**Background**
Vegetable nurseries sow pelleted seed into 220-cell plug trays. Hand sowing cannot keep up with a tray filler. They need a tray sowing machine that presses a hole in each cell and puts one seed in it. It stands between a filler, which sets each tray down in time with the machine, and a re-sowing table.

**Goals**
- 600 to 1,800 trays an hour, set by the operator.
- One seed, 2 to 3 mm across, in at least 97 % of cells.
- Change to another seed in five minutes without tools. Daily work is done from the front.
- Hole and seed heights adjust by hand, 10 mm down and 25 mm up, with no more than 2 mm of shift along the tray.
- Stray seed is recovered without tools.

**Constraints**
- Trays: 508 x 280 mm, 11 by 20 cells at 25.4 mm pitch, cells 40 mm deep, 3 kg filled. The underside of the tray's top web travels 882 mm above the floor, from left to right.
- Length 2.2 m, depth 1.1 m and mass 300 kg at most.
- Supply: 380 V three-phase, with motors rated at 1,000 W in all; compressed air at 6 bar.
- Damp air, peat and seed dust. Electrical enclosure to IP54.
- Emergency stop to ISO 13850; trays halt within 50 mm. A jammed tray must not break the drive.
- 25 machines a year, at a works cost of 9,000 euros.
- We build horticultural machinery. Machining, fabrication, finishing and assembly are in house or nearby. Foundries, moulders, extruders, rubber and plastics firms, and merchants for drives, air and electrics take small orders.

# The design

**Ten rows a second**

At 1,800 trays an hour, a tray has 2 s for its 20 rows, or 10 a second on average. A reciprocating nozzle bar would need ten strokes a second. Plates that dibble and sow a whole tray would have to move it, stop it and pick 220 seeds within the 2 s. If half of that goes on the move, at least 508 mm in 1 s takes 4 x 0.51 = 2.0 m/s² to start and to stop, with loose seed lying in the cells.

So the tray never stops. A studded roller dibbles it, and a vacuum drum sows it 452 mm further on.

**One chain pitch for tray, dibbler and drum**

Two links of 08B chain are 25.4 mm, exactly one cell. I space the pushers 46 links apart, or 584.2 mm, which leaves 76 mm between trays. The loop carries six; a seventh would lengthen the machine by 292 mm, to 2.23 m, past the limit. The dibbler has a 46-tooth wheel and turns once a tray: 20 rows of 11 studs, then three bare stations for the gap. The drum has 32 teeth and 16 rows of holes, so each row again meets one cell.

Three servo axes could do the same, but would need three drives and a homing routine. One motor and a timing chain keep phase through a power cut and suit the cost aim. Slots in both wheels set the phase once, at assembly.

**Rollers that come off to the front**

A bearing at each end would be stiffer, but the front one would have to come off at every seed change. I overhang both rollers from a housing behind the rear rail. Each 30 mm C45 spindle runs in two 6205 bearings, 65 mm apart.

I allow 10 N a stud, 110 N a row. About half reaches the spindle's free end, 540 mm out, and bends the overhang alone by 55 x 540³ / (3 x 210,000 x 39,800) = 0.35 mm. A 20 mm spindle would bend five times as far. The front bearing carries 110 x 354 / 65 = 600 N from a row, and about as much from the roller's weight, small against its 14 kN rating.

Each spindle sits on a ground 9.8 mm steel slide between acetal guides. With 0.1 mm of total play over 200 mm of guide, a roller's end rocks about 0.3 mm. An M16 screw of 2 mm lead sets the height from 15 mm down to 30 mm up, and its 2.5 degree lead angle locks itself.

**Picking one seed and letting it go**

A 0.6 mm hole at 25 kPa holds with 7 mN. A 3 mm pellet weighs about 0.2 mN. Some twelve rows, or 130 holes, are under vacuum; all open, they would pass about 4.6 l/s. The 0.55 kW pump moves 4.4 l/s, enough once seeds cover most holes.

The drum is an aluminium skin, 125 mm across, bonded on a core with 16 milled ducts. An acetal disc turns against a fixed valve plate, whose hard anodising isn't in the model yet, pressed by a 330 N spring. The plate applies vacuum, blows the seed off over the tray, and later blows the holes clean. Two air bars with 0.8 mm jets knock off doubles. A photoelectric sensor allows the release blow only when a tray is there, unless a selector bypasses it.

One knob frees the drum. Catch trays beside it and a drawer below collect stray seed.

**Torque at the head shaft**

- Pushers: I allow 300 N at the sprocket's 30.5 mm radius, 9.2 N m.
- Dibbler: I allow 10 N m, which is 3.3 N m through 15:46.
- Drum: 0.2 x 330 N x 48 mm = 3.2 N m at the valve, or 1.5 N m through 15:32.

That makes 14 N m. A 0.37 kW motor gives 2.58 N m; through a 20:1 worm reducer at 75 % that is 38.7 N m. An inverter runs it from 22 to 67 Hz, 30 to 92 rpm at the shaft. At 67 Hz about 29 N m remains. Both motors together are rated at 920 W.

Depth settles the gearmotor's shape. The housing's rear screws stand 795 mm behind the front rail's face, which leaves 305 mm in front. An in-line unit would spend 213 mm on the motor alone. A worm reducer lets the motor hang down, and the front then ends 205 mm out.

A jam trips the inverter at 20 N m, or 660 N in the chain. The 25 mm head shaft then sees about 110 N m, 90 MPa at its keyway. The pusher is the weak link: 660 N at its top edge gives 200 MPa in its 66 x 4 mm neck, 15 % short of S235's yield. A trip at 25 N m would give 250 MPa and could leave a slight set, though the neck folds only at about 1,150 N. The spinning rotor adds 17 J at 92 rpm; about 12.5 J reach the chain, or 19 mm at 660 N.

**Frame and bed from flat sheet**

A rolled 140 mm channel weighs 16 kg/m, or 30 kg a rail. A rail folded from 3 mm S235 weighs about 11 kg, so I fold rails, legs and ties. At 25 machines a year, laser cutting and bending need no tooling, and holes and slots come with the blank. The welded frame, bed, cradle and housing are powder coated; the pushers and the dibbler's tube and cross bars are zinc plated.

The tray's web rides on four 4 mm strips between the columns of cells. The bed is made 2 mm short and shimmed to the welded frame.

The studs are the exception to sheet and machining: 220 a machine is 5,500 a year, enough for an injection mould. They are acetal and snap into the dibbler tube. Spindles and hubs are turned, and so are the drum's two acetal ends; at 25 a year moulds for those would not pay.

**Cabinet, cables and air**

The 170 mm deep cabinet hangs on the front rail, within the gearmotor's depth. Foam gaskets seal its desk and front, and a hollow seal the door. The sowing head's air tubes and its release valve's cable leave through a membrane grommet, run under the bed and rise through the housing floor. Three tubes come out at the top for the two air bars and the hopper's vibrator, with slack for the height travel.

The emergency stop drops the pump, the air and the run signal together. The inverter brakes, and safe torque off follows after 0.2 s.

Gearmotor, chains, bearings, pump, solenoid valves and switchgear are bought.

**Building and servicing it**

Frame, bed and pump cradle come first, then shafts, gearmotor and conveyor chain. The housing is bolted to the rear rail and receives the two slide units, the valve and the timing chain. Rollers, hopper and catch trays go on from the front, then the cabinet. Both rollers are timed to the pushers when the timing chain is fitted.

In service, drum, hopper and catch trays come off by hand. Jack screws tension the conveyor; a sprung arm takes up the timing chain and is wound up again as it wears.

**Check against the brief**

- Output: speed range met, 30 to 92 rpm x 60 x 15 / 46 = 590 to 1,800 trays an hour.
- Tray fit: met; web at 882 mm, and 10 mm under the cells to the hold-down strips.
- 97 % single seeds: to be tested.
- Seed change: no tools needed; five minutes to be tested.
- Daily work from the front: missed in part. Drum, hopper, catch trays and drawer are reached from there, but the height knobs and the vacuum filter's bowl hang under the housing, behind the rear rail. Flexible shafts must bring both knobs to the front rail, and the filter must move there. The way of the shafts and the filter's tubes round the cabinet has to be worked out.
- Height range: met, 15 mm down and 30 mm up. The studs end 5 mm above the web as drawn, and 10 mm under it at the lowest.
- Shift along the tray: missed. I estimate 1.3 mm at most with both rollers set alike, but about 4.5 mm with them at opposite ends. The dibbler needs a timing chain of its own: a level taut run of 250 mm, which ends short of the drum's slide, would shift it 30² / (2 x 250) = 1.8 mm at most, whatever the drum's height. That chain's drive and its way through the housing have to be worked out.
- Stray seed: met, by drawer and catch trays, which come out by hand.
- Length and depth: met, 1.94 m and 1.0 m.
- Mass: estimated at 240 kg; to be weighed.
- Supply and motors: met, 380 V and 920 W; the air circuit takes 6 bar.
- IP54: to be tested.
- Damp air: missed. Shafts, spindles, hubs, bearing housings, sprockets and height screws are bare C45 and will rust; they need a coating thin enough for their fits.
- Emergency stop: a 0.1 s ramp from 0.29 m/s takes 15 mm, but a loose tray slides about 22 mm at a friction of 0.2; to be tested. ISO 13850 also wants yellow behind the red button, which the model lacks.
- Jam: the drive trips at 20 N m, above the 14 N m of running, and a pusher caught at its top edge stays 15 % short of yield by that torque alone. How far a jammed tray gives has to be worked out; under 19 mm, the head shaft needs a slipping clutch. To be tested.
- Cost: not costed; it must be worked out against the 9,000 euros before release. One motor, folded sheet and moulded studs serve it.

Other weak spots: a pusher's top edge speeds up about threefold as it rounds the small head sprocket, and hurries the tray off. The re-sowing table must draw it clear first, which I have to ask of you. Run without trays, the drum empties the hopper into a catch tray, so the tray sensor must also stop the drive when trays run out. The rollers have no front guard, so the line needs a risk assessment before use. Both rollers need a hinged guard, closed down to the tray openings, with an interlock that stops the machine as the emergency stop does. How far the guard must stand off the rollers at those openings, so that no hand reaches them, has to be worked out.

The model that follows doesn't yet have the guard, the dibbler's own timing chain, the stop button's yellow plate, the coatings on the valve plate and the bare C45 parts, the drive's stop when trays run out, or the height knobs and filter at the front. The guard holds up its release, because the rollers can draw a hand in. The others do too, because until they are made the machine falls short of your brief or of this design.

design.py (build123d, millimetres) builds the pieces and their assembly, and ends with product, the parts list, where each made piece names the folder of its shop programs. Its other words: bodies: what moves as one, the first standing still; joins: how the copies of a body hold; joints: a tree, each at 0 in the pose drawn; stops: copies that meet at the end of a range; couples: gears, screws, belts and cables; cables: drawn only; order: each copy with the way it comes from, and how far; show: about six seconds of the product at work; carries: the load of its use; yearly: how many are made in a year; spec: the ratings, loads, sizes and flows of such a product; drives: what moves each axis; tools: tool points with their payload. Part 1 of 5:

FILE: design.py
"""Vacuum drum seeder for 220-cell plug trays: chain conveyor, rotary dibbler and sowing drum on one gearmotor."""
import math
from functools import cache

from build123d import *

# Trays run toward +x. The front rail's face is y = 0.

# ---------------------------------------------------------------- tray and chain
LINK, ROLLER_D, PLATE_H = 12.7, 8.51, 11.8  # roller chain 08B-1, ISO 606
CELL, COLUMNS, ROWS = 2 * LINK, 11, 20  # the 220-cell tray
SMALL_TEETH, DIBBLER_TEETH, DRUM_TEETH = 15, 46, 32  # one turn of the dibbler is one tray
TRAY_PITCH, PUSHERS = DIBBLER_TEETH * LINK, 6
TRAY_Y = 290
COLUMN_Y = [TRAY_Y + (k - COLUMNS // 2) * CELL for k in range(COLUMNS)]
BED_Y = TRAY_Y - CELL / 2  # chain and strips lie between two columns of cells

# ---------------------------------------------------------------- frame
RAIL_X0, RAIL_X1, RAIL_TOP, RAIL_H, WIDTH = -880, 975, 860, 150, 580
FRAME_T, RAIL_FLANGE, RAIL_LIP = 3, 45, 22
EDGE_BREAK = 0.3  # the cut edges of all sheet and plate are brushed so far, and drawn square
RAIL_FOOT = RAIL_TOP - RAIL_H
SHAFT_Z, SHAFT_D = RAIL_TOP - RAIL_H / 2, 25
LEG_X0, LEG_X1, LEG_TOP_W, LEG_FOOT_W, LEG_Z, LEG_DEPTH, LEG_RETURN = -612, 633, 193, 48, 40, 45, 32
TIE_Z, TIE_H, TIE_FLANGE = (205, 452), 100, 40
FOOT_D, FOOT_T, FOOT_PLATE_T, STEM_L, STEM_THREAD = 115, 6, 16, 72, 60
CRADLE_X, CRADLE_Z, CRADLE_TUBE, HANGER_T = 400, 198, 30, 5
TUBE_WALL, TUBE_R, WELD_GAP = 2, 3, 0.3  # of all square tube; the gap at its sides in a cut hole, which bears on its top
HANGER_BOLT = (CRADLE_X - 50, 24)
PUMP_X, PUMP_Y, PUMP_FEET, BUFFER_H = -120, 260, (240, 190), 20
PUMP_Z = CRADLE_Z + CRADLE_TUBE + BUFFER_H
AIR_X, AIR_Z, AIR_SCREWS, AIR_PLATE_T = 505, 645, 50, 5  # air service unit behind the right leg
SPARE_HOLE, SPARE_D, RIVET_HOLES, SPARE_SLOTS = (827, 794), 35, [(465, 744), (618, 744), (618, 735)], [(795, -31), (795, 31)]  # unused holes in the rails; the large one is plugged, for the timing chain runs behind it
SMALL_SPARES = [(805, 759), (861, 817)]
LINK_X, LINK_Z, LINK_T = 960, (729, 756), 6  # the plate that ties on the next machine

# ---------------------------------------------------------------- conveyor
HEAD_X = 885
TAIL_X = HEAD_X - (PUSHERS * DIBBLER_TEETH - SMALL_TEETH) / 2 * LINK
CROSS_X, CROSS_TUBE, END_PLATE_T, BED_BOLTS = (-615, 656), 40, 10, 70
STRIP_X0, STRIP_X1, STRIP_Z0, STRIP_TOP, STRIP_T, STRIP_R = -745, 812, 745, 882, 4, 55
STRIP_Y = [BED_Y + k * CELL for k in (-4, -2, 2, 4)]
CHAIN_GUIDE_T, SHIM_T = 6, 2  # the bed is made short by its shims, which are picked to suit the welded frame
PUSHER_T, PUSHER_TOP, PUSHER_PLAY = 4, 880, 4
SADDLE_X, SADDLE_H, SADDLE_T, SADDLE_W = 19, 8.9, 1.6, 36.4  # the attachment link behind the pusher's face: ISO 606 K1 for 08B
SADDLE_HOLES, SADDLE_HOLE = 25.4, 4.3
HEEL_X, HEEL_W, HEEL_BEND, HEEL_L = 44, 56, 9, 18  # the heel bears on the chain, and ends 13 short of the next tray
HOLD_X0, HOLD_X1, HOLD_Z, HOLD_W, HOLD_T = -720, 760, 829, 12, 3  # the pusher's wings run under these strips, so that a tray tips it back 0.6 at most
TAKE_UP_T, TAKE_UP_X1, TAKE_UP_H = 5, -680, 95
TAKE_UP_X0, JACK_Y, JACK_L = -123, 24, 50  # inside of the flange, from the tail shaft, and the jack screw in it
TIGHTEN, SLACKEN = 15, 5  # travel of the tail shaft; the chain runs at 300 N
TAKE_UP_BOLTS = [(x, z) for x in (80, -70) for z in (-34, 34)]  # from the tail shaft
UNIT_BOLTS, UNIT_T, UNIT_TURN = 99, 14, 35  # flange bearing UCFL205; the head shaft's stands aslant
DRAWER_X, DRAWER_W, DRAWER_Z, DRAWER_H, DRAWER_SIDE, THIN = 502, 244, 777, 23, 13, 1.5
DRAWER_PLAY, RUNNER_FLANGES, RUNNER_RELIEF = 0.8, (8, 16), 85  # the runners' top flanges stop short, so that the drawer tilts up over its stop and comes out
RUNNER_X, RUNNER_H, DRAWER_STOP_Y, DRAWER_LEAD = DRAWER_W / 2 + 1.2, DRAWER_SIDE + 1, 455, (12, 3)
SENSOR_X, SENSOR_Y, SENSOR_Z, SENSOR_T = 425, WIDTH - RAIL_FLANGE, 874, 4  # it looks at the tray's side, where the seed is let go
SENSOR_TURN, SENSOR_FOLD, SENSOR_TAB = 30, 22, 30  # it looks aslant, downstream, and so cannot see through between two rows of cells
SENSOR_BODY = (-8, 52)
REDUCER_Y, REDUCER_BOLTS, WORM_OFFSET, MOTOR_DROP, RATIO = -90, 64, 50, 80, 20
MOTOR_D, MOTOR_L, MOTOR_BOLTS, TERMINAL_BOX = 138, 213, 85, 90  # IEC 71 B14
HEAD_SHAFT_Y, TAIL_SHAFT_Y, CHAIN_Y = (REDUCER_Y - 46, 682), (-44, WIDTH + 44), 672
KEY_W, KEY_H, KEY_DEPTH = 8, 7, 4  # DIN 6885
END_TAP, WASHER_T = (8, 20), 4  # thread and depth in a shaft's end, and the washer on it
COLLAR_Y, COLLAR_W = REDUCER_Y + 46, 16  # the end bolt draws the reducer's hub against this collar
HEAD_KEYS = [(REDUCER_Y, 50), (BED_Y - 10, 25), (CHAIN_Y - 10, 25)]  # middle, length
TAIL_KEYS = [(BED_Y - 10, 25)]

# ---------------------------------------------------------------- drive housing
HOUSE_X0, HOUSE_X1, HOUSE_Z0, HOUSE_TOP, HOUSE_BACK, HOUSE_CORNER = -110, 700, 690, 1272, 790, 77
FACE_T, WRAP_T, TAB, TAB_T = 4, 2, 30, 6
INSIDE_Y, FLOOR_Z = WIDTH + FACE_T, HOUSE_Z0 + FACE_T
DIBBLER_X, DIBBLER_Z, DRUM_X, DRUM_Z = 38, 988, 490, 971
DIBBLER_WINDOW, DRUM_WINDOW, WINDOW_FOOT, WINDOW_R = (136, 1101), (300, 1114), 876, 28  # width, top
DIBBLER_GUIDES, DRUM_GUIDES, GUIDE_Z, GUIDE_BOLTS = 240, 368, 1001, 140
GUIDE_L, GUIDE_IN, GUIDE_OUT, GUIDE_T = 200, 20, 12, 24
GUIDE_PLAY, EDGE_PLAY = 0.05, 0.3  # at each ground face of a slide, and at each edge; a roller's free end rocks 0.3
SLIDE_Y, SLIDE_T, SLIDE_Z0, SLIDE_EDGE, DIBBLER_SLIDE_TOP, DRUM_SLIDE_TOP = 588, 9.8, 845, 12, 1122, 1140
SLIDE_BACK = SLIDE_Y + SLIDE_T
DOWN, UP = 15, 30  # height range of each roller
SCREW_X, SCREW_Y, SCREW_LEAD = (DIBBLER_X + 45, DRUM_X - 45), 618, 2
NUT_Z, NUT_W, NUT_H, NUT_T, NUT_SCREWS = 849, 60, 30, 35, 40
HOUSE_BOLTS = [(x, z) for x in (25, 290) for z in (735, 795)]
COVER_SCREWS = [(x, z) for x in (HOUSE_X0 + 20, HOUSE_X1 - 20) for z in (740, 1150)] + [(x, HOUSE_TOP - 20) for x in (100, 490)]
GAUGE_X, GAUGE_Z, BLEED_Z, BULKHEAD_X, BULKHEAD_Z = 221, 1214, 1127, (384, 420, 462), 1244
TOP_SCREWS = [(45, 625), (545, 625)]
IDLERS = [(-60, 760), (205, 1070), (620, 1195), (605, 800)]
POST_D, PILLAR, PILLAR_TOP, WEB_Y, WEB_X0, WEB_Z = 25, 40, 1095, 642, 575, (835, 1150)  # a pillar and two webs brace the posts of the taut side
TENSIONER, TENSIONER_ARM, TENSIONER_L, IDLER_W, POST_TAP = (40, 1175), 100, 42, 20, (10, 20)
GUARD_X1, GUARD_Z0, GUARD_TOP, GUARD_Y, GUARD_SCREWS = 968, 712, 834, 698, (730, 830, 930)
FLOOR_GROMMET, VALVE_AT, GROMMET_D = (230, 740), (340, 740), 50
FILTER_AT, FILTER_SCREWS, BOWL_D, BOWL_THREAD = (110, 740), 56, 40, (35, 10)  # its bowl hangs under the floor, and unscrews there
LANES = {  # where each tube and cable passes the grommets, from their middle, and its diameter
    "first singulator": (-13.5, 9, 6), "second singulator": (-4.5, 9, 6), "vibrator": (4.5, 9, 6), "release": (13.5, 9, 6), "cleaning": (-13.5, 0, 6),
    "release valve": (4.5, 0, 5), "vacuum": (0, -12, 10), "dump valve": (13.5, 0, 5), "sensor": (5, -10, 5), "air": (-5, -10, 8)}
FLOOR_LANES = [lane for name, lane in LANES.items() if name not in ("dump valve", "sensor", "air")]
CAB_LANES = [lane for name, lane in LANES.items() if name != "vacuum"]

# ---------------------------------------------------------------- spindles
SPINDLE_Y0, SPINDLE_Y1, SPINDLE_D, PILOT_D, PILOT_L = 34, 684, 30, 20, 8
BEARING_D, BEARING_W, BEARING_Y = 52, 15, (571, 636)  # 6205
CARTRIDGE_D, CARTRIDGE_Y0, CARTRIDGE_Y1, FLANGE_D, FLANGE_T, FLANGE_PCD = 62, 569, 657, 88, 10, 76
HUB_D, HUB_PILOT, HUB_PCD, HUB_Y1, WHEEL_T = 70, 40, 56, 686, 6
HUB_Y0, WHEEL_Y = BEARING_Y[1] + BEARING_W, CHAIN_Y - WHEEL_T / 2
SLIP, NOSE_TAP, CLIP_D, CLIP_W, HUB_T = 0.04, (12, 26), 55, 2.15, 10  # the circlip's groove is to DIN 472
SPINDLE_KEYS = [(669, 20), (551, 20)]

# ---------------------------------------------------------------- dibbler
TUBE_D, TUBE_T, TUBE_Y0, TUBE_Y1 = 160, 4, 30, 570
STUD_D, STUD_H, LAST_ROW = 17, 21, -15  # the tray's last row has just been dibbled, 13 cells short of the drum
STUD_SEAT, STUD_SHANK, STUD_WALL, STUD_BEAD, STUD_SLIT = 13, 7, 2.5, 0.35, 2
STUD_ROOM, STUD_RAMP, STUD_LAND = 0.3, 0.2, 0.5  # room behind the tube's wall, and the lengths of the bead's sloped catch and of its land
STUD_ANGLES = [LAST_ROW + k * 360 * CELL / TRAY_PITCH for k in range(ROWS)]  # three stations stay bare, for the pusher
BAR_T, BAR_W, BAR_TURN, BAR_Y, BAR_SCREWS = 12, (40, 54), 50, (TUBE_Y0, 545), (-7.5, 7.5, 172.5, 187.5)
BAR_R, BAR_TAP = TUBE_D / 2 - TUBE_T - 0.3, (6, 14)
PUSHER_X = HEAD_X - 59.5 * LINK + SADDLE_X  # on the outer link that brings its face half a cell behind that row

# ---------------------------------------------------------------- sowing head; places are from the drum's axis
DRUM_D, DRUM_Y0, DRUM_Y1, CAP_T = 125, -12, 558, 6
DRUM_LINES, LINE_W, LINE_DEPTH = (114, 222, 380), 1.1, 0.2
DRUM_WALL, CORE_D, DRUM_BORE, SEED_HOLE = 2.5, 119.7, 90, 0.6  # a skin of tube, bonded on a grooved core
DUCTS, DUCT_W, DUCT_FLOOR, DUCT_R, PORT_D = DRUM_TEETH // 2, 8, 52, 54, 6
DRUM_SEAT, SPIGOT_D, SPIGOT_L, HUB_BORE = 91, 90.8, 20, SPINDLE_D + 0.1  # both acetal ends have room to swell and shrink
DUCT_LAND, CORE_PORT_L = 10, 16  # the core is left whole behind the ducts, and a port is drilled into each
SEAL_BORE, SEAL_CORD, SEAL_SEAT, WEAR_GAP = 7, 2.5, 1.5, 0.5  # an O-ring at each port, squeezed by a fifth, holds the cleaning air
PIN_R, PIN_TURN, PIN_HOLE, PIN_SEAT = 51, 180 / DUCTS, (5.2, 12), (4.9, 6)  # diameter and depth of the pin's hole in the core and in the wear disc
LINER_D, LINER_WALL, LINER_Y0, LINER_Y1, LINER_SEAT, BOSS_D = 35, 2, 64, 533, 10, 50  # the liner guides the drum along the spindle, and sets the O-rings' squeeze
TIE_R, TIE_L, TIE_TAP, TIE_POCKET = 32, 568, (5, 14), (15, 9)  # three rods make drum, cap and wear disc one cartridge
VALVE_Y, VALVE_W, VALVE_Z0, VALVE_Z1 = 568, 228, -66, 72
VALVE_SCREWS = [(-80, 43), (80, 43), (-100, -4), (100, -4)]
# Vacuum holds a row from 35 to 264 degrees. From 265 to 275 it stands alone at the release port, which blows when a tray is under it.
# A row that is not blown off is held again to 317 degrees, and is vented over the catch tray. The cleaning jets blow above that tray's rim.
# On the land after the cleaning port, a duct lets its pressure out through the seed holes before it meets the vacuum.
VACUUM_ARC, HOLD_ARC, BYPASS_R, VENT_TURN, VENT_R, GROOVE_W, GROOVE_DEPTH = (42, 257.5), (282.5, 310), 41, 330, 68, 7, 6
VALVE_PORTS = {"vacuum": (90, 13.16, 9), "release": (270, 9.73, 4), "cleaning": (12, 9.73, PORT_D)}  # angle, G1/4 or G1/8, bore
PIPE_THREADS, PORT_DEPTH, VALVE_BORES = {13.16: (1.337, 11.8), 9.73: (0.907, 8.8)}, 9, (15, 9)  # pitch and tapping drill, ISO 228; counterbores
DISC_D, DISC_T, SPRING_L, SLEEVE_D, SLEEVE_BORE = 84, 3, 24, 18, 12.5
KNOB_Y = DRUM_Y0 - CAP_T - DISC_T - SPRING_L
ARM, ARM_X, ARM_Z, ARM_Y0, ARM_FOOT_T, ARM_FOOT_W, ARM_PITCH = 25, 132, -28, -20, 20, 30, 16
BRACKET_T, BRACKET_SLOTS, CATCH_Y0, CATCH_Y1, CATCH_Z = 3, (31, 50), 3, 553, -62
CATCH_IN, CATCH_OUT, CATCH_HIGH, CATCH_LOW, CATCH_SCREW_Z = 44, 117, 118, 54, -33
CLAMP_W, CLAMP_L, CLAMP_T, CLAMP_GAP, THUMB_L = 18, 16, 6, 1, 10  # a thumb screw under each arm frees its catch tray, which pulls off to the front
ROD_D, ROD_Y0, ROD_AT, ROD_COLLAR_W, COLLAR_TAP_Z = 20, -35, (38, 96), 14, 9
SINGULATORS = [((-20, 99), 62, (78, 150)), ((-59, 90), ROD_Y0, (300, 90))]  # place, front end, air port and its angle
SINGULATOR_BORE, JET_D, PLUG_L, PLUG_TAP = 14, 0.8, 30, (8, 17)
SOCKET_D, SOCKET_L, PLUG_FLANGE, CLOCK_R, CLOCK_D = 14, 9, (28, 3.5), 11, 3  # each bar has a pilot in the slide; a pin aims each singulator
SHIELD_TURN, SHIELD_Y, SHIELD_SCREWS = 215, (-15, 470), (0, 60, 230, 450)
CHEEK_T, WALL_T, HOPPER_W, HOPPER_TOP, HOPPER_X0, HOPPER_X1 = 8, 3, 270, 183, -35, 58
LID_SCREWS, LID_SCREW_Z = (-7, 18, 43), 172
LID_T = 2  # of the lid and of the bracket on it, which carry the vibrator
LID_STRIP_W, LID_STRIP_T = 16, 4  # spreads the screws' pull over the acrylic, at 6 MPa
CHEEK_GAP, FELT_ARC, FELT_SQUEEZE, FELT_T, FELT_OUT, FELT_W = 5, (39, 80), 0.7, 3, 4.8, 17  # felt seals the hopper to the drum
TONGUE_L, TONGUE_W = 55, 115  # the slope runs on past the lid, behind the vibrator, and is filled there
VIBRATOR_Y, VIBRATOR_Z, VIBRATOR_HOLES = 255, 170, 68

# ---------------------------------------------------------------- cabinet
CAB_W, CAB_DEPTH, CAB_Z0, CAB_EDGE, CAB_SLOPE, CAB_TOP = 734, 170, 198, 762.5, 22, 828
FRONT_W, FRONT_Z0, FRONT_Z1, DOOR_T = 686, 225, 737, 2
GASKET_T, GASKET_GAP = 3, 2  # all gaskets are closed-cell EPDM foam, squeezed by a third
FRONT_Y, PANEL_SCREW = -CAB_DEPTH - GASKET_GAP, (-317, 525)
DOOR_W, DOOR_Z0, DOOR_Z1, DOOR_GAP = 618, 302, 665, 1.5
REBATE_X, REBATE_Z, REBATE_DEPTH, DOORWAY = (-311, 316), (300, 667), 8.5, (-293, 275, 318, 649)  # inside sizes of the gutter behind the door
DOOR_SEAL, CAM_RAMP = 10, (6, 2.2)  # the seal is as wide as high, and is squeezed by 15 % as the latch rides up its ramp
FRONT_SCREWS = [(x, z) for x in (-332, 332) for z in (320, 636)]
HINGE_X, HINGE_Y, HINGE_Z, HINGE_HOLES = (DOOR_W + DOOR_GAP) / 2, FRONT_Y - DOOR_T - 1, (372, 599), (11.5, 12)
LATCH_AT, LAMPS = (-273, 481), [(x, 597) for x in (126, 176, 226)]
DESK_L, DIAL_X, DIAL_Y, KNOB_ROW, GAUGE_PCD = 182, (-285, -196, -107, -18), 119, 30, 75
STOP_AT, SELECTOR_AT, BUTTONS, BLANKS = (68, 137), (66, 59), [(185, 99), (244, 99)], [(126, 97), (306, 97)]
DESK_SCREWS = [(x, y) for x in (-355, -180, 180, 355) for y in (11, 171)] + [(0, 171)]
DEVICE_HOLE = 22.3  # IEC 60947-5-1
SIDE_GLANDS, SUPPLY_GLAND = [(-34, 648), (-30, 250)], (-320, -100)
ISOLATOR_AT, SPEED_AT = (-60, 690), (-122, 690)  # main switch and speed knob, on the left side
LUG_H, LUG_T, PUMP_GLAND, SHELL_STUDS = 30, 8, (145, 244), [(-130, 235), (200, 775)]
CAB_BOLTS = [(x, z) for z in (735, CRADLE_Z + CRADLE_TUBE + LUG_H / 2) for x in (-300, 300)]
CAB_GROMMET = (200, 672)
BOARD_W, BOARD_Z0, BOARD_Z1, BOARD_T, STANDOFF_L = 580, 260, 640, 2, 14  # the mounting plate and all on it
BOARD_Y = -STANDOFF_L - BOARD_T
BOARD_SCREWS = [(x, z) for x in (-275, 275) for z in (275, 625)]
DIN_X, DIN_L, DIN_Z, DIN_SCREWS = 50, 430, (520, 350), 400  # top-hat rail 35 x 7.5, EN 60715
INVERTER_AT, MANIFOLD_AT, ROW_H = (-235, 450), (-150, 615), 48
SWITCHGEAR = {  # width, height, depth, and the middle of each copy along the upper rail
    "Drive breaker": (54, 80, 68, [-105]), "Lamp fuse": (54, 80, 68, [-45]), "Control breaker": (18, 80, 68, [-3]),
    "Safety relay": (45, 78, 86, [35]), "Contactor": (45, 78, 86, [137]), "Pump protector": (45, 90, 78, [86]), "Power supply": (40, 90, 95, [186]), "Relay": (16, 76, 62, [220])}

X, Y, Z = Vector(1, 0, 0), Vector(0, 1, 0), Vector(0, 0, 1)
CUT = Mode.SUBTRACT


# ================================================================ places and features
def on(point, way, across=None):
    """A place whose z axis points that way."""
    way = Vector(way)
    return Plane(point, x_dir=across or (Y if abs(way.X) > 0.999 else X if abs(way.X) < 1e-6 else way.cross(Y)), z_dir=way).location


def front(x, y, z, turn=0):
    """A place that faces the operator: x to the right, y up."""
    return Location((x, y, z), (90, 0, turn))


def back(x, y, z, turn=0):
    """A place that faces the rear; turn is counted as from the front."""
    return Location((x, y, z), (-90, 0, -turn))


def radial(r, angle, z=0):
    """A place on a cylinder about z that faces outward."""
    return Rot(0, 0, angle) * Pos(r, 0, z) * Rot(0, 90, 0)


def grid(dx, dy):
    return [(x * dx / 2, y * dy / 2) for x in (-1, 1) for y in (-1, 1)]


def block(x0, x1, y0, y1, z0, z1, mode=Mode.ADD):
    with Locations(((x0 + x1) / 2, (y0 + y1) / 2, (z0 + z1) / 2)):
        Box(abs(x1 - x0), abs(y1 - y0), abs(z1 - z0), mode=mode)


def disc(d, z0, z1, mode=Mode.ADD):
    with Locations((0, 0, (z0 + z1) / 2)):
        Cylinder(d / 2, abs(z1 - z0), mode=mode)


def hexagon(flats, z0, z1, mode=Mode.ADD):
    add(Solid.extrude(outline(*[(*polar(flats / math.sqrt(3), a), z0) for a in range(0, 360, 60)]), (0, 0, z1 - z0)), mode=mode)


def field(x0, x1, y0, y1, r=0, mode=Mode.ADD):
    with Locations(((x0 + x1) / 2, (y0 + y1) / 2)):
        RectangleRounded(x1 - x0, y1 - y0, r, mode=mode) if r else Rectangle(x1 - x0, y1 - y0, mode=mode)


def holes(d, places):
    with Locations(*places):
        Circle(d / 2, mode=CUT)


def slots(length, width, places, turn=0):
    with Locations(*places):
        SlotOverall(length, width, rotation=turn, mode=CUT)


def arc_slot(r, start, end, width):
    SlotArc(Edge.make_circle(r, start_angle=start, end_angle=end), width, mode=CUT)


def outline(*points):
    face = Face(Wire.make_polygon(points))
    return face if face.normal_at().Z >= 0 else -face


def half_section(*points):
    """The face that turns about z, from (diameter, z) points."""
    return outline(*[(d / 2, 0, z) for d, z in points])


PITCH = {3: 0.5, 4: 0.7, 5: 0.8, 6: 1, 8: 1.25, 10: 1.5, 12: 1.75, 16: 2}


def blind_hole(d, depth, thread=0):
    """A drilled hole down from the origin, with the drill's point; thread: the size that is tapped to that depth."""
    full = depth + (3 * PITCH[thread] if thread else 0)
    mouth = [(thread, 0), (thread, -depth), (d, -depth)] if thread else [(d, 0)]
    add(Solid.revolve(half_section((0, 0), *mouth, (d, -full), (0, -full - 0.3 * d)), 360, Axis.Z), mode=CUT)


def tapped(size, depth):
    blind_hole(round(size - PITCH[size] + 0.01, 1), depth, size)


def flange(a, b, t, *legs):
    """Folds sheet on from the edge a to b of a blank that lies from z = 0 to t, left of that edge. Each leg is
    (angle, straight length); a positive angle folds up. The inside radius is one thickness."""
    a, b = Vector(a), Vector(b)
    along = (b - a).normalized()
    way, up, at = along.cross(Z), Z, a
    edges = [Edge.make_line(a, a + Z * t)]
    for angle, length in legs:
        pivot = at + up * (2 * t if angle > 0 else -t)
        swing = lambda v, share=1: v.rotate(Axis((0, 0, 0), -along), angle * share)
        for side in (at, at + up * t):
            end = pivot + swing(side - pivot)
            edges += [Edge.make_three_point_arc(side, pivot + swing(side - pivot, 0.5), end), Edge.make_line(end, end + swing(way) * length)]
        at, way, up = pivot + swing(at - pivot) + swing(way) * length, swing(way), swing(up)
    edges.append(Edge.make_line(at, at + up * t))
    add(Solid.extrude(Face(Wire.combine(edges)[0]), b - a))


def keyway(r, z, length):
    """A round-ended keyway on the +x side of a shaft about z."""
    with BuildSketch(Plane((r, 0, z), x_dir=Z, z_dir=X), mode=Mode.PRIVATE) as seat:
        SlotOverall(length, KEY_W)
    extrude(seat.sketch, -KEY_DEPTH, mode=CUT)


# ================================================================ chains
def pitch_r(teeth):
    return LINK / 2 / math.sin(math.pi / teeth)


def chain_runs(wheels):
    """Each wheel (x, z, teeth, 1 clockwise or -1) with the angle at which the chain meets it, the links that lie
    on it, and the heading and links of the straight run after it."""
    straights = []
    for (x, z, n, s), (x2, z2, n2, s2) in zip(wheels, wheels[1:] + wheels[:1]):
        span = math.hypot(x2 - x, z2 - z)
        lean = math.asin((s * pitch_r(n) - s2 * pitch_r(n2)) / span)
        straights.append((math.degrees(math.atan2(z2 - z, x2 - x) - lean), span * math.cos(lean) / LINK))
    return [(w, before[0] + 90 * w[3], w[3] * (before[0] - after[0]) % 360 * w[2] / 360, *after)
            for w, before, after in zip(wheels, straights[-1:] + straights, straights)]


def chain_links(wheels):
    return sum(wrap + run for _, _, wrap, _, run in chain_runs(wheels))


def chain_pins(wheels, turn):
    """All pins, and the angle of a tooth gap on each wheel, when the first wheel has a gap at that turn."""
    runs, pins, gaps = chain_runs(wheels), [], []
    s = (runs[0][1] - turn) * wheels[0][2] / 360 % 1
    for (x, z, n, sense), entry, wrap, heading, run in runs:
        gaps.append(entry - sense * s * 360 / n)
        while s < wrap + run - 1e-6:
            rim = Vector(polar(pitch_r(n), entry - sense * min(s, wrap) * 360 / n))
            pins.append(Vector(x, z) + rim + Vector(polar(max(s - wrap, 0) * LINK, heading)))
            s += 1
        s -= wrap + run
    return pins, gaps


def timing_wheels(arm):
    """The rollers lie outside the loop, and so turn against the head shaft. The taut run leaves each of them level, square to its slide, so that
    setting their height keeps them in time with the tray: within 0.7 mm over 15 up or down, and 1.3 at the top. The slack goes to the sprung arm."""
    dx, dz = polar(TENSIONER_ARM, arm)
    return [(HEAD_X, SHAFT_Z, SMALL_TEETH, 1), (*IDLERS[0], SMALL_TEETH, 1), (TENSIONER[0] + dx, TENSIONER[1] + dz, SMALL_TEETH, 1),
            (DIBBLER_X, DIBBLER_Z, DIBBLER_TEETH, -1), (DRUM_X, DRUM_Z, DRUM_TEETH, -1),
            (*IDLERS[1], SMALL_TEETH, 1), (*IDLERS[2], SMALL_TEETH, 1), (*IDLERS[3], SMALL_TEETH, -1)]


HEAD_TURN, TENSIONER_TURN = 90, 190
TIMING_LINKS = 2 * round(chain_links(timing_wheels(TENSIONER_TURN)) / 2)
for _ in range(30):  # the sprung arm swings until an even number of links is taut; the rollers' heights swing it 14 degrees, and two links of wear 7 more
    TENSIONER_TURN += 3 * (chain_links(timing_wheels(TENSIONER_TURN)) - TIMING_LINKS)
TIMING_WHEELS = timing_wheels(TENSIONER_TURN)
TIMING_PINS, TIMING_GAPS = chain_pins(TIMING_WHEELS, HEAD_TURN)
CONVEYOR_PINS, (_, TAIL_TURN) = chain_pins([(HEAD_X, SHAFT_Z, SMALL_TEETH, 1), (TAIL_X, SHAFT_Z, SMALL_TEETH, 1)], HEAD_TURN)
CHAIN_R = pitch_r(SMALL_TEETH)
PUSHER_Z = round(SHAFT_Z + CHAIN_R + SADDLE_H, 2)


def tooth_gaps(teeth):
    """Cuts ISO 606 tooth gaps into the sketch; one points along +x."""
    seat, flank, r = 0.51 * ROLLER_D, 0.12 * ROLLER_D * (teeth + 2), pitch_r(teeth)
    half = 68 - 45 / teeth
    root, centre = Vector(r, 0) + Vector(polar(seat, 180 - half)), Vector(r, 0) + Vector(polar(seat + flank, 180 - half))
    side = [root, *(centre + Vector(polar(flank, -half + math.degrees(s / flank))) for s in (3, 6))]
    other = [Vector(p.X, -p.Y) for p in side]
    gap = Face(Wire([Edge.make_three_point_arc(root, (r - seat, 0), other[0]), Edge.make_three_point_arc(*other),
                     Edge.make_line(other[2], side[2]), Edge.make_three_point_arc(*side[::-1])]))
    with PolarLocations(0, teeth):
        add(gap, mode=CUT)


def make_chain(pins):  # the pins show only at their heads
    with BuildPart() as inner:
        with BuildSketch():
            SlotCenterToCenter(LINK, PLATE_H)
        extrude(amount=5.65, both=True)
        Box(3 * LINK, LINK, 7.75, mode=CUT)
        with GridLocations(LINK, 0, 2, 1):
            Cylinder(ROLLER_D / 2 - 0.05, 7.75)
    with BuildPart() as outer:
        with BuildSketch(Plane.XY.offset(5.65)):
            SlotCenterToCenter(LINK, PLATE_H)
        extrude(amount=1.6)
        with GridLocations(LINK, 0, 2, 1):
            disc(4.45, 7, 8.5)
    links = [Location((p + q) / 2, (0, 0, math.degrees(math.atan2(q.Y - p.Y, q.X - p.X)))) for p, q in zip(pins, pins[1:] + pins[:1])]
    return Part(Compound([inner.part.solid().moved(place) for place in links[1::2]]
                         + [outer.part.solid().moved(place * Rot(flip, 0, 0)) for place in links[::2] for flip in (0, 180)]).wrapped)


# ================================================================ frame
def make_rail(side):
    """A lipped channel about the shafts' height. side: -1 the front rail, 1 the rear."""
    t, half, x0 = FRAME_T, RAIL_H / 2 - 2 * FRAME_T, RAIL_X0 + 2 * FRAME_T
    lowered = lambda places: [(x, z - SHAFT_Z) for x, z in places]
    with BuildPart() as rail:
        with BuildSketch():
            field(x0, RAIL_X1, -half, half)
            holes(11, [(x, s * BED_BOLTS / 2) for x in CROSS_X for s in (-1, 1)])
            holes(40, [(HEAD_X, 0)])
            field(TAIL_X - TIGHTEN - 63, TAIL_X + SLACKEN + 63, -20, 20, 8, CUT)  # room for the tail shaft and its bearing's nuts to slide
            slots(9 + TIGHTEN + SLACKEN, 9, [(TAIL_X + x + (SLACKEN - TIGHTEN) / 2, z) for x, z in TAKE_UP_BOLTS])
            if side < 0:
                holes(9, [(HEAD_X + x, z) for x, z in grid(REDUCER_BOLTS, REDUCER_BOLTS)] + lowered(CAB_BOLTS[:2]))
                holes(6.6, lowered((LINK_X, z) for z in LINK_Z))
                holes(5, lowered(RIVET_HOLES))
                slots(18, 7, SPARE_SLOTS, 90)
                with BuildSketch(mode=Mode.PRIVATE) as mouth:
                    field(DRAWER_X - DRAWER_W / 2 - 1, DRAWER_X + DRAWER_W / 2 + 1, DRAWER_Z - SHAFT_Z - DRAWER_PLAY, DRAWER_Z - SHAFT_Z + DRAWER_H + 1)
                    fillet(mouth.vertices().group_by(Axis.Y)[-1], 10)
                add(mouth.sketch, mode=CUT)
            else:
                holes(13, [Vector(HEAD_X, 0) + Vector(polar(s * UNIT_BOLTS / 2, UNIT_TURN)) for s in (-1, 1)])
                holes(SPARE_D, lowered([SPARE_HOLE]))
                holes(7, lowered(SMALL_SPARES))
                holes(11, lowered(HOUSE_BOLTS))
                holes(8.7, lowered((x, GUARD_TOP + 10) for x in GUARD_SCREWS))
        extrude(amount=t)
        flange((RAIL_X1, half), (x0, half), t, (90 * side, RAIL_FLANGE - 4 * t), (90 * side, RAIL_LIP - 2 * t))
        flange((x0, -half), (RAIL_X1, -half), t, (90 * side, RAIL_FLANGE - 2 * t))
        flange((x0, 40), (x0, -40), t, (90 * side, RAIL_FLANGE - 3 * t))  # the jack screw bears here
        with Locations(*[front(s * HANGER_BOLT[0], -RAIL_H / 2, HANGER_BOLT[1] if side > 0 else t - HANGER_BOLT[1]) for s in (-1, 1)]):
            Cylinder(4.5, 4 * t, mode=CUT)
    return rail.part


def make_front_rail():
    return make_rail(-1)


def make_rear_rail():
    return make_rail(1)


def make_leg(hand):
    """The upright edge is x = 0; hand 1 widens toward -x."""
    t, high = FRAME_T, RAIL_FOOT - LEG_Z
    foot, top = Vector(2 * t - LEG_FOOT_W, 0), Vector(2 * t - LEG_TOP_W, high)
    with BuildPart() as leg:
        extrude(outline((-2 * t, 0), (-2 * t, high), top, foot), t)
        flange((-2 * t, 0), (-2 * t, high), t, (-90, LEG_DEPTH - 2 * t))
        flange(top, foot + (top - foot).normalized() * 4, t, (-90, LEG_RETURN - 2 * t))
        if hand < 0:
            mirror(about=Plane.YZ, mode=Mode.REPLACE)
    return leg.part


def make_right_leg():
    return make_leg(1)


def make_left_leg():
    return make_leg(-1)


def make_leg_tie():
    t, x, y = FRAME_T, WIDTH / 2 - LEG_DEPTH, TIE_H / 2 - 2 * FRAME_T
    with BuildPart() as tie:
        block(-x, x, -y, y, 0, t)
        flange((x, y), (-x, y), t, (90, TIE_FLANGE - 2 * t))
        flange((-x, -y), (x, -y), t, (90, TIE_FLANGE - 2 * t))
    return tie.part


def make_plate(x0, x1, y0, y1, t, d=0, places=(), r=0):
    with BuildPart() as plate:
        with BuildSketch():
            field(x0, x1, y0, y1, r)
            if d:
                holes(d, places)
        extrude(amount=t)
    return plate.part


def make_foot_plate():
    return make_plate(-LEG_FOOT_W / 2, LEG_FOOT_W / 2, -LEG_DEPTH / 2, LEG_DEPTH / 2, FOOT_PLATE_T, 16, [(0, 0)])


def make_foot_disc():
    with BuildPart() as foot:
        disc(FOOT_D, 0, FOOT_T)
        disc(16.2, 0, FOOT_T, CUT)
    return foot.part


def make_foot_stem():
    with BuildPart() as stem:
        disc(16, 0, STEM_L)
        chamfer(stem.edges().filter_by(GeomType.CIRCLE), 1.5)
    return stem.part


def make_air_plate():
    return make_plate(-50, LEG_X1 - AIR_X, -30, 30, AIR_PLATE_T, 5, [(-AIR_SCREWS / 2, 0), (AIR_SCREWS / 2, 0)], 2)


def make_link_plate():
    return make_plate(-12, 26, -9, LINK_Z[1] - LINK_Z[0] + 12, LINK_T, 6, [(0, 0), (0, LINK_Z[1] - LINK_Z[0])], 3)


def make_square_tube(side, length):
    """Along z from 0."""
    with BuildPart() as tube:
        with BuildSketch():
            RectangleRounded(side, side, TUBE_R)
            RectangleRounded(side - 2 * TUBE_WALL, side - 2 * TUBE_WALL, TUBE_R - TUBE_WALL, mode=CUT)
        extrude(amount=length)
    return tube.part


def make_cradle_post():
    return make_square_tube(CRADLE_TUBE, RAIL_FOOT - HANGER_T - CRADLE_Z)


PUMP_BAR_HOLES, KEY_HOLE = [PUMP_Y - CRADLE_TUBE + s * PUMP_FEET[1] / 2 for s in (-1, 1)], 12


def make_cradle_beam():
    return make_square_tube(CRADLE_TUBE, 2 * (CRADLE_X - CRADLE_TUBE))


def make_cradle_side():
    return make_square_tube(CRADLE_TUBE, WIDTH - 2 * CRADLE_TUBE)


def make_pump_bar():
    """The buffers' screws pass through the lower wall, and clamp the upper one alone."""
    with BuildPart() as bar:
        add(make_cradle_side())
        with Locations(*[on((0, 0, z), Y) for z in PUMP_BAR_HOLES]):
            disc(6.6, -CRADLE_TUBE, 0, CUT)
            disc(KEY_HOLE, 0, CRADLE_TUBE, CUT)
    return bar.part


def make_cabinet_lug():
    return make_plate(-20, 20, -LUG_H / 2, LUG_H / 2, LUG_T, 8, [(0, 0)], 1)


def make_cradle_hanger():
    return make_plate(-14, CRADLE_X - HANGER_BOLT[0], -HANGER_BOLT[1], 14, HANGER_T, 9, [(0, 0)], 2)


# ================================================================ bed and conveyor
def make_cross_tube():
    return make_square_tube(CROSS_TUBE, WIDTH - 2 * (FRAME_T + END_PLATE_T) - SHIM_T)


def make_bed_end_plate():
    return make_plate(-25, 25, -50, 50, END_PLATE_T, 10, [(0, -BED_BOLTS / 2), (0, BED_BOLTS / 2)], 3)


def make_bed_shim():
    """Slides in past the bolts, between an end plate and the rear rail."""
    with BuildPart() as shim:
        with BuildSketch():
            field(-25, 25, -50, 50, 3)
            slots(61, 11, [(-25, s * BED_BOLTS / 2) for s in (-1, 1)])
        extrude(amount=SHIM_T)
    return shim.part


def tube_hole(side, x=0):
    with Locations((x, -WELD_GAP)):
        Rectangle(side + 2 * WELD_GAP, side + 2 * WELD_GAP, mode=CUT)


def bed_openings():
    """The cross tubes, the drawer's runners and its stop screw pass through all that runs along the bed."""
    wide, floor = RUNNER_X + THIN + WELD_GAP, DRAWER_Z - SHAFT_Z - THIN
    for x in CROSS_X:
        tube_hole(CROSS_TUBE, x)
    field(DRAWER_X - wide, DRAWER_X + wide, floor, floor + RUNNER_H + 2 * THIN + WELD_GAP, mode=CUT)
    field(DRAWER_X - 7, DRAWER_X + 7, floor - 3, floor + 3, mode=CUT)


def make_bed_strip():
    with BuildPart() as strip:
        with BuildSketch() as blank:
            field(STRIP_X0, STRIP_X1, STRIP_Z0 - SHAFT_Z, STRIP_TOP - SHAFT_Z)
            fillet(blank.vertices().group_by(Axis.Y)[-1], STRIP_R)
            bed_openings()
        extrude(amount=STRIP_T)
    return strip.part


def make_chain_guide():  # the rollers of the upper run ride on its edge
    with BuildPart() as guide:
        with BuildSketch() as blank:
            field(TAIL_X + 48, HEAD_X - 48, 1 - CROSS_TUBE / 2, CHAIN_R - ROLLER_D / 2 - 0.05)
            fillet(blank.vertices().group_by(Axis.Y)[-1], 15)
            bed_openings()
        extrude(amount=CHAIN_GUIDE_T)
    return guide.part


def make_hold_down():
    """The end where the pushers come in is bevelled underneath."""
    with BuildPart() as strip:
        with BuildSketch(Plane.XZ):
            add(outline((HOLD_X0 + HOLD_T, 0), (HOLD_X1, 0), (HOLD_X1, HOLD_T), (HOLD_X0, HOLD_T)))
        extrude(amount=HOLD_W / 2, both=True)
    return strip.part


def make_drawer_runner():
    """A channel from rail to rail; its web's inner face is z = 0, and it opens downward."""
    t, x, y = THIN, RUNNER_H / 2 - THIN, (WIDTH - SHIM_T) / 2 - FRAME_T
    with BuildPart() as runner:
        block(-x, x, -y, y, 0, t)
        flange((x, RUNNER_RELIEF - y), (x, y - RUNNER_RELIEF), t, (-90, RUNNER_FLANGES[0] - 2 * t))
        flange((-x, y), (-x, -y), t, (-90, RUNNER_FLANGES[1] - 2 * t))
    return runner.part


def make_sensor_plate():
    """The sensor looks along z. The folded tab lies on the rear rail's lip."""
    y0, y1 = RAIL_TOP - RAIL_LIP + 4 - SENSOR_Z, 14
    with BuildPart() as plate:
        with BuildSketch() as seat:
            field(-20, SENSOR_FOLD, y0, y1)
            fillet(seat.vertices().group_by(Axis.X)[0], 3)
            holes(18.5, [(0, 0)])
        extrude(amount=SENSOR_T)
        flange((SENSOR_FOLD, y0), (SENSOR_FOLD, y1), SENSOR_T, (SENSOR_TURN, SENSOR_TAB))
    return plate.part


def make_pusher():
    """The foot lies on the attachment link; the face that pushes is x = 0. The neck passes between the hold-down strips."""
    t, half, heel = PUSHER_T, round(2 * CELL - STRIP_T / 2 - PUSHER_PLAY), HEEL_W / 2
    neck, shoulder = half - HOLD_W, round(HOLD_Z + HOLD_T + 2 - PUSHER_Z)
    side = [(-2 * t, half), (-SADDLE_X - 7, half), (-SADDLE_X - 13, heel), (-HEEL_X, heel)]
    with BuildPart() as pusher:
        with BuildSketch():
            add(outline(*side, *[(x, -y) for x, y in side[::-1]]))
            holes(4.5, [(-SADDLE_X, s * SADDLE_HOLES / 2) for s in (-1, 1)])
        extrude(amount=t)
        flange((-HEEL_X, heel), (-HEEL_X, -heel), t, (-HEEL_BEND, HEEL_L))
        flange((-2 * t, -half), (-2 * t, half), t, (90, round(PUSHER_TOP - PUSHER_Z) - 2 * t))
        for s in (-1, 1):
            block(-2 * t - 2, 1, s * neck, s * (half + 1), -1, shoulder, CUT)
    return pusher.part


def make_attachment_link():  # the two bent plates of a K1 link, as one saddle over the chain
    with BuildPart() as link:
        block(-11.5, 11.5, -SADDLE_W / 2, SADDLE_W / 2, -SADDLE_T, 0)
        for s in (-1, 1):
            block(-11.5, 11.5, s * 7.3, s * (7.3 + SADDLE_T), -6.4, 0)
        with GridLocations(0, SADDLE_HOLES, 1, 2):
            disc(SADDLE_HOLE, -SADDLE_T, 0, CUT)
    return link.part


def make_shaft(ends, keys):
    """Ground bar; z runs from the front end to the rear."""
    with BuildPart() as shaft:
        disc(SHAFT_D, 0, ends[1] - ends[0])
        for y, length in keys:
            keyway(SHAFT_D / 2, y - ends[0], length)
    return shaft.part


def make_head_shaft():
    with BuildPart() as shaft:
        add(make_shaft(HEAD_SHAFT_Y, HEAD_KEYS))
        with Locations(Rot(180, 0, 0)):
            tapped(*END_TAP)
    return shaft.part


def make_tail_shaft():
    return make_shaft(TAIL_SHAFT_Y, TAIL_KEYS)


def make_take_up_plate():
    """About the tail shaft; the flange turns in past the rail's end."""
    t, half, x0 = TAKE_UP_T, TAKE_UP_H / 2, TAKE_UP_X0 + TAKE_UP_T
    with BuildPart() as plate:
        with BuildSketch() as blank:
            field(x0, round(TAKE_UP_X1 - TAIL_X), -half, half)
            fillet(blank.vertices().group_by(Axis.X)[-1], 8)
            holes(9, TAKE_UP_BOLTS)
            holes(40, [(0, 0)])
            holes(13, [(-UNIT_BOLTS / 2, 0), (UNIT_BOLTS / 2, 0)])
        extrude(amount=t)
        flange((x0, half), (x0, -half), t, (-90, 36))
        with Locations(on((x0 - 1.5 * t, 0, -JACK_Y), X)):
            Cylinder(5.5, 2 * t, mode=CUT)
    return plate.part


def make_drawer():
    t, x, depth, (lead, drop) = THIN, DRAWER_W / 2 - 2 * THIN, WIDTH - FRAME_T, DRAWER_LEAD
    with BuildPart() as drawer:
        block(-x, x, 2 * t, depth - 2 * t, 0, t)
        flange((x, 2 * t), (x, depth - 2 * t), t, (90, DRAWER_SIDE - 2 * t))
        flange((-x, depth - 2 * t), (-x, 2 * t), t, (90, DRAWER_SIDE - 2 * t))
        flange((x, depth - 2 * t), (-x, depth - 2 * t), t, (90, DRAWER_SIDE - drop - 2 * t))
        flange((-x, 2 * t), (x, 2 * t), t, (90, DRAWER_H - 2 * t))
        fillet(drawer.edges().filter_by(Axis.Y).group_by(Axis.Z)[-1], 8)
        with Locations(front(0, 0, 12)):
            Cylinder(3.3, 4 * t, mode=CUT)
        with BuildSketch(Plane.YZ):  # leads the sides in under the runners' flanges
            add(outline((depth - 2 * t - lead, DRAWER_SIDE), (depth - 2 * t, DRAWER_SIDE - drop), (depth - 2 * t, DRAWER_SIDE)))
        extrude(amount=DRAWER_W, both=True, mode=CUT)
        with Locations((0, DRAWER_STOP_Y)):
            disc(3.4, 0, t, CUT)
    return drawer.part


# ================================================================ drive housing
def house_outline():
    c = HOUSE_CORNER
    return outline((HOUSE_X0, HOUSE_Z0), (HOUSE_X1, HOUSE_Z0), (HOUSE_X1, HOUSE_TOP - c), (HOUSE_X1 - c, HOUSE_TOP), (HOUSE_X0 + c, HOUSE_TOP), (HOUSE_X0, HOUSE_TOP - c))


GUIDE_X = [x + s * span / 2 for x, span in ((DIBBLER_X, DIBBLER_GUIDES), (DRUM_X, DRUM_GUIDES)) for s in (-1, 1)]
GUIDE_BOLT_AT = [(x, GUIDE_Z + s * GUIDE_BOLTS / 2) for x in GUIDE_X for s in (-1, 1)]
FLOOR_SCREWS = [p for s in (-1, 1) for p in ((VALVE_AT[0] + s * 16, VALVE_AT[1]), (FILTER_AT[0], FILTER_AT[1] + s * FILTER_SCREWS / 2))]
GAUGE_SCREWS = [polar(GAUGE_PCD / 2, a) for a in (90, 210, 330)]


def gauge_holes(x, y, screws):
    holes(64, [(x, y)])
    holes(screws, [(x + dx, y + dy) for dx, dy in GAUGE_SCREWS])


def make_housing_face():
    with BuildPart() as face:
        with BuildSketch():
            add(house_outline())
            for x, (wide, top) in ((DIBBLER_X, DIBBLER_WINDOW), (DRUM_X, DRUM_WINDOW)):
                field(x - wide / 2, x + wide / 2, WINDOW_FOOT, top, WINDOW_R, CUT)
            holes(11, GUIDE_BOLT_AT + HOUSE_BOLTS + [(CROSS_X[1], SHAFT_Z + s * BED_BOLTS / 2) for s in (-1, 1)])
            gauge_holes(GAUGE_X, GAUGE_Z, 3)
            holes(30.5, [(GAUGE_X, BLEED_Z)])
            holes(14.3, [(x, BULKHEAD_Z) for x in BULKHEAD_X])
        extrude(amount=FACE_T)
    return face.part


def make_housing_wrap():
    """Top, slopes and sides in one strip; the top lies from z = 0 up."""
    t, deep, c = WRAP_T, HOUSE_BACK - INSIDE_Y, HOUSE_CORNER
    setback = 2 * t * math.tan(math.radians(22.5))
    x0, x1 = HOUSE_X0 + c + setback, HOUSE_X1 - c - setback
    legs = (-45, c * math.sqrt(2) - 2 * setback), (-45, HOUSE_TOP - c - HOUSE_Z0 - setback)
    with BuildPart() as wrap:
        block(x0, x1, 0, deep, 0, t)
        flange((x1, 0), (x1, deep), t, *legs)
        flange((x0, deep), (x0, 0), t, *legs)
        with Locations((HOUSE_X1, CHAIN_Y - INSIDE_Y, t - HOUSE_TOP)):  # the timing chain comes in here, with room for its slack run to sag
            block(-5, 5, -18, 18, GUARD_Z0 + THIN, 815, CUT)
        with Locations(*[(x, y - INSIDE_Y) for x, y in TOP_SCREWS]):
            disc(8.7, 0, t, CUT)
    return wrap.part


def make_housing_floor():
    with BuildPart() as floor:
        with BuildSketch():
            field(HOUSE_X0 + WRAP_T, HOUSE_X1 - WRAP_T, INSIDE_Y, HOUSE_BACK)
            holes(18, [(x, SCREW_Y) for x in SCREW_X])
            holes(GROMMET_D, [FLOOR_GROMMET])
            holes(BOWL_D + 2, [FILTER_AT])
            holes(4, FLOOR_SCREWS)
        extrude(amount=FACE_T)
    return floor.part


def make_cover_tab():
    return make_plate(WRAP_T - 20, 12, -TAB / 2, TAB / 2, TAB_T, 6, [(0, 0)], 1)


def make_housing_cover():
    with BuildPart() as cover:
        with BuildSketch():
            add(house_outline())
            holes(6.6, COVER_SCREWS)
        extrude(amount=THIN)
    return cover.part

def make_chain_guard():
    t, deep = THIN, GUARD_Y - WIDTH
    x0, x1, y0, y1 = HOUSE_X1 + 1, GUARD_X1 - 2 * t, GUARD_Z0 + 2 * t, GUARD_TOP - 2 * t
    with BuildPart() as guard:
        block(x0, x1, y0, y1, 0, t)
        flange((x1, y1), (x0, y1), t, (90, deep - 4 * t), (-90, 18))
        flange((x0, y0), (x1, y0), t, (90, deep - 3 * t))
        flange((x1, y0), (x1, y1), t, (90, deep - 3 * t))
        with Locations(*[(x, GUARD_TOP + 10, deep) for x in GUARD_SCREWS]):
            Cylinder(3.3, 4 * t, mode=CUT)
    return guard.part


def make_post(d, length):
    with BuildPart() as post:
        disc(d, 0, length)
        chamfer(post.edges().filter_by(GeomType.CIRCLE), 1)
        with Locations((0, 0, length)):
            tapped(*POST_TAP)
    return post.part


def make_idler_post():
    return make_post(POST_D, CHAIN_Y - IDLER_W / 2 - INSIDE_Y)


def make_tensioner_post():
    return make_post(35, CHAIN_Y - IDLER_W / 2 - TENSIONER_L - INSIDE_Y)


def make_idler_pillar():
    """Stands on the floor against the face; the post passes through both walls."""
    with BuildPart() as pillar:
        add(make_square_tube(PILLAR, PILLAR_TOP - FLOOR_Z))
        with Locations(on((0, 0, IDLERS[1][1] - FLOOR_Z), Y)):
            Cylinder(POST_D / 2, 2 * PILLAR, mode=CUT)
    return pillar.part


def make_post_web(post, corners, reach=()):
    """Ties a post's outer end to the housing's corner; reach: where a socket passes to a bolt behind it."""
    with BuildPart() as web:
        with BuildSketch() as blank:
            add(outline(*corners))
            fillet(blank.vertices(), 4)
            holes(POST_D + 0.4, [post])
            if reach:
                holes(30, reach)
        extrude(amount=FACE_T)
    return web.part


def make_upper_post_web():
    x1, top, c = HOUSE_X1 - WRAP_T, HOUSE_TOP - WRAP_T, HOUSE_CORNER - WRAP_T * (2 - math.sqrt(2))
    return make_post_web(IDLERS[2], [(WEB_X0, WEB_Z[1]), (x1, WEB_Z[1]), (x1, top - c), (x1 - c, top), (WEB_X0, top)])


def make_lower_post_web():
    x1, top, (x, z) = HOUSE_X1 - WRAP_T, WEB_Z[0], (CROSS_X[1], SHAFT_Z)
    return make_post_web(IDLERS[3], [(WEB_X0, FLOOR_Z), (x1, FLOOR_Z), (x1, z + 15), (x - 8, z + 15), (x - 28, top), (WEB_X0, top)], [(x, z - BED_BOLTS / 2)])


def make_slide_guide():
    """About its bolts, lying on the housing's face; the groove opens toward +x."""
    with BuildPart() as guide:
        block(-GUIDE_OUT, GUIDE_IN, -GUIDE_L / 2, GUIDE_L / 2, 0, GUIDE_T)
        block(SLIDE_EDGE - EDGE_PLAY, GUIDE_IN, -GUIDE_L / 2, GUIDE_L / 2, SLIDE_Y - INSIDE_Y - GUIDE_PLAY, SLIDE_BACK - INSIDE_Y + GUIDE_PLAY, CUT)
        with GridLocations(0, GUIDE_BOLTS, 1, 2):
            disc(10, 0, GUIDE_T, CUT)
    return guide.part


ARM_SCREWS = [(s * ARM_X, ARM_Z + up * ARM_PITCH / 2) for s in (-1, 1) for up in (-1, 1)]
BAR_SEATS = [ROD_AT] + [place for place, _, _ in SINGULATORS]


def make_slide(axis_z, top, guides, screw_x, t, head=False):
    """About the spindle, as it faces the operator."""
    with BuildPart() as slide:
        with BuildSketch():
            field(SLIDE_EDGE - guides / 2, guides / 2 - SLIDE_EDGE, SLIDE_Z0 - axis_z, top - axis_z, 5)
            holes(CARTRIDGE_D + 0.4, [(0, 0)])
            holes(6, [polar(FLANGE_PCD / 2, a) for a in range(0, 360, 60)])
            holes(8, [(screw_x + s * NUT_SCREWS / 2, NUT_Z + NUT_H / 2 - axis_z) for s in (-1, 1)])
            if head:
                holes(8, VALVE_SCREWS)
                holes(9, ARM_SCREWS)
                holes(SOCKET_D, BAR_SEATS)
                holes(CLOCK_D + 0.2, [(x, z - CLOCK_R) for x, z in BAR_SEATS[1:]])
                for angle, thread, _ in VALVE_PORTS.values():
                    holes(round(thread + 8), [polar(DUCT_R, angle)])
        extrude(amount=t)
    return slide.part


def make_dibbler_slide(t=SLIDE_T):
    return make_slide(DIBBLER_Z, DIBBLER_SLIDE_TOP, DIBBLER_GUIDES, SCREW_X[0] - DIBBLER_X, t)


def make_drum_slide(t=SLIDE_T):
    return make_slide(DRUM_Z, DRUM_SLIDE_TOP, DRUM_GUIDES, SCREW_X[1] - DRUM_X, t, head=True)


def make_height_nut():
    """About the screw; its face toward -y lies on the slide."""
    y0 = SLIDE_BACK - SCREW_Y
    with BuildPart() as nut:
        block(-NUT_W / 2, NUT_W / 2, y0, y0 + NUT_T, 0, NUT_H)
        disc(16, 0, NUT_H, CUT)
        with Locations(*[front(s * NUT_SCREWS / 2, 0, NUT_H / 2) for s in (-1, 1)]):
            Cylinder(4.5, 2 * NUT_T, mode=CUT)
    return nut.part


BUSH_FLANGE, BUSH_L, SCREW_TAIL, KNOB_PIN, KNOB_PIN_Z = 3, 9, 33, 4, -19
SCREW_D, RELIEF_D, RELIEF_W, STOP_TAP = 22, 13, 4, (8, 15)
SCREW_Z = FLOOR_Z + BUSH_FLANGE
SCREW_STOP, SCREW_TOP = NUT_Z - DOWN - SCREW_Z, NUT_Z + NUT_H + UP - SCREW_Z


def make_height_screw():
    """M16 above, which locks itself six times over, and the pinned knob below; the shoulder at z = 0 carries the roller."""
    d, relief = SCREW_D, SCREW_STOP + RELIEF_W
    with BuildPart() as screw:
        revolve(half_section((0, -SCREW_TAIL), (10.5, -SCREW_TAIL), (11.9, 0.7 - SCREW_TAIL), (11.9, 0), (d - 1, 0), (d, 0.5), (d, SCREW_STOP - 0.5), (d - 1, SCREW_STOP),
                             (RELIEF_D, SCREW_STOP), (RELIEF_D, relief), (16, relief), (16, SCREW_TOP - 1.5), (13, SCREW_TOP), (0, SCREW_TOP)), Axis.Z)
        with Locations((0, 0, SCREW_TOP)):
            tapped(*STOP_TAP)
        with Locations(on((0, 0, KNOB_PIN_Z), X)):
            Cylinder(KNOB_PIN / 2, d, mode=CUT)
    return screw.part


def make_screw_bush():
    with BuildPart() as bush:
        revolve(half_section((12, 0), (25, 0), (25, -BUSH_FLANGE), (18.04, -BUSH_FLANGE), (18.04, 0.5 - BUSH_L), (17, -BUSH_L), (12, -BUSH_L)), Axis.Z)
    return bush.part


# ================================================================ spindles; z runs to the rear
SPINDLE_FITS = SPINDLE_D - SLIP, SHAFT_D + 0.01, SHAFT_D - 0.03  # for the roller, the bearings (m5) and the hub
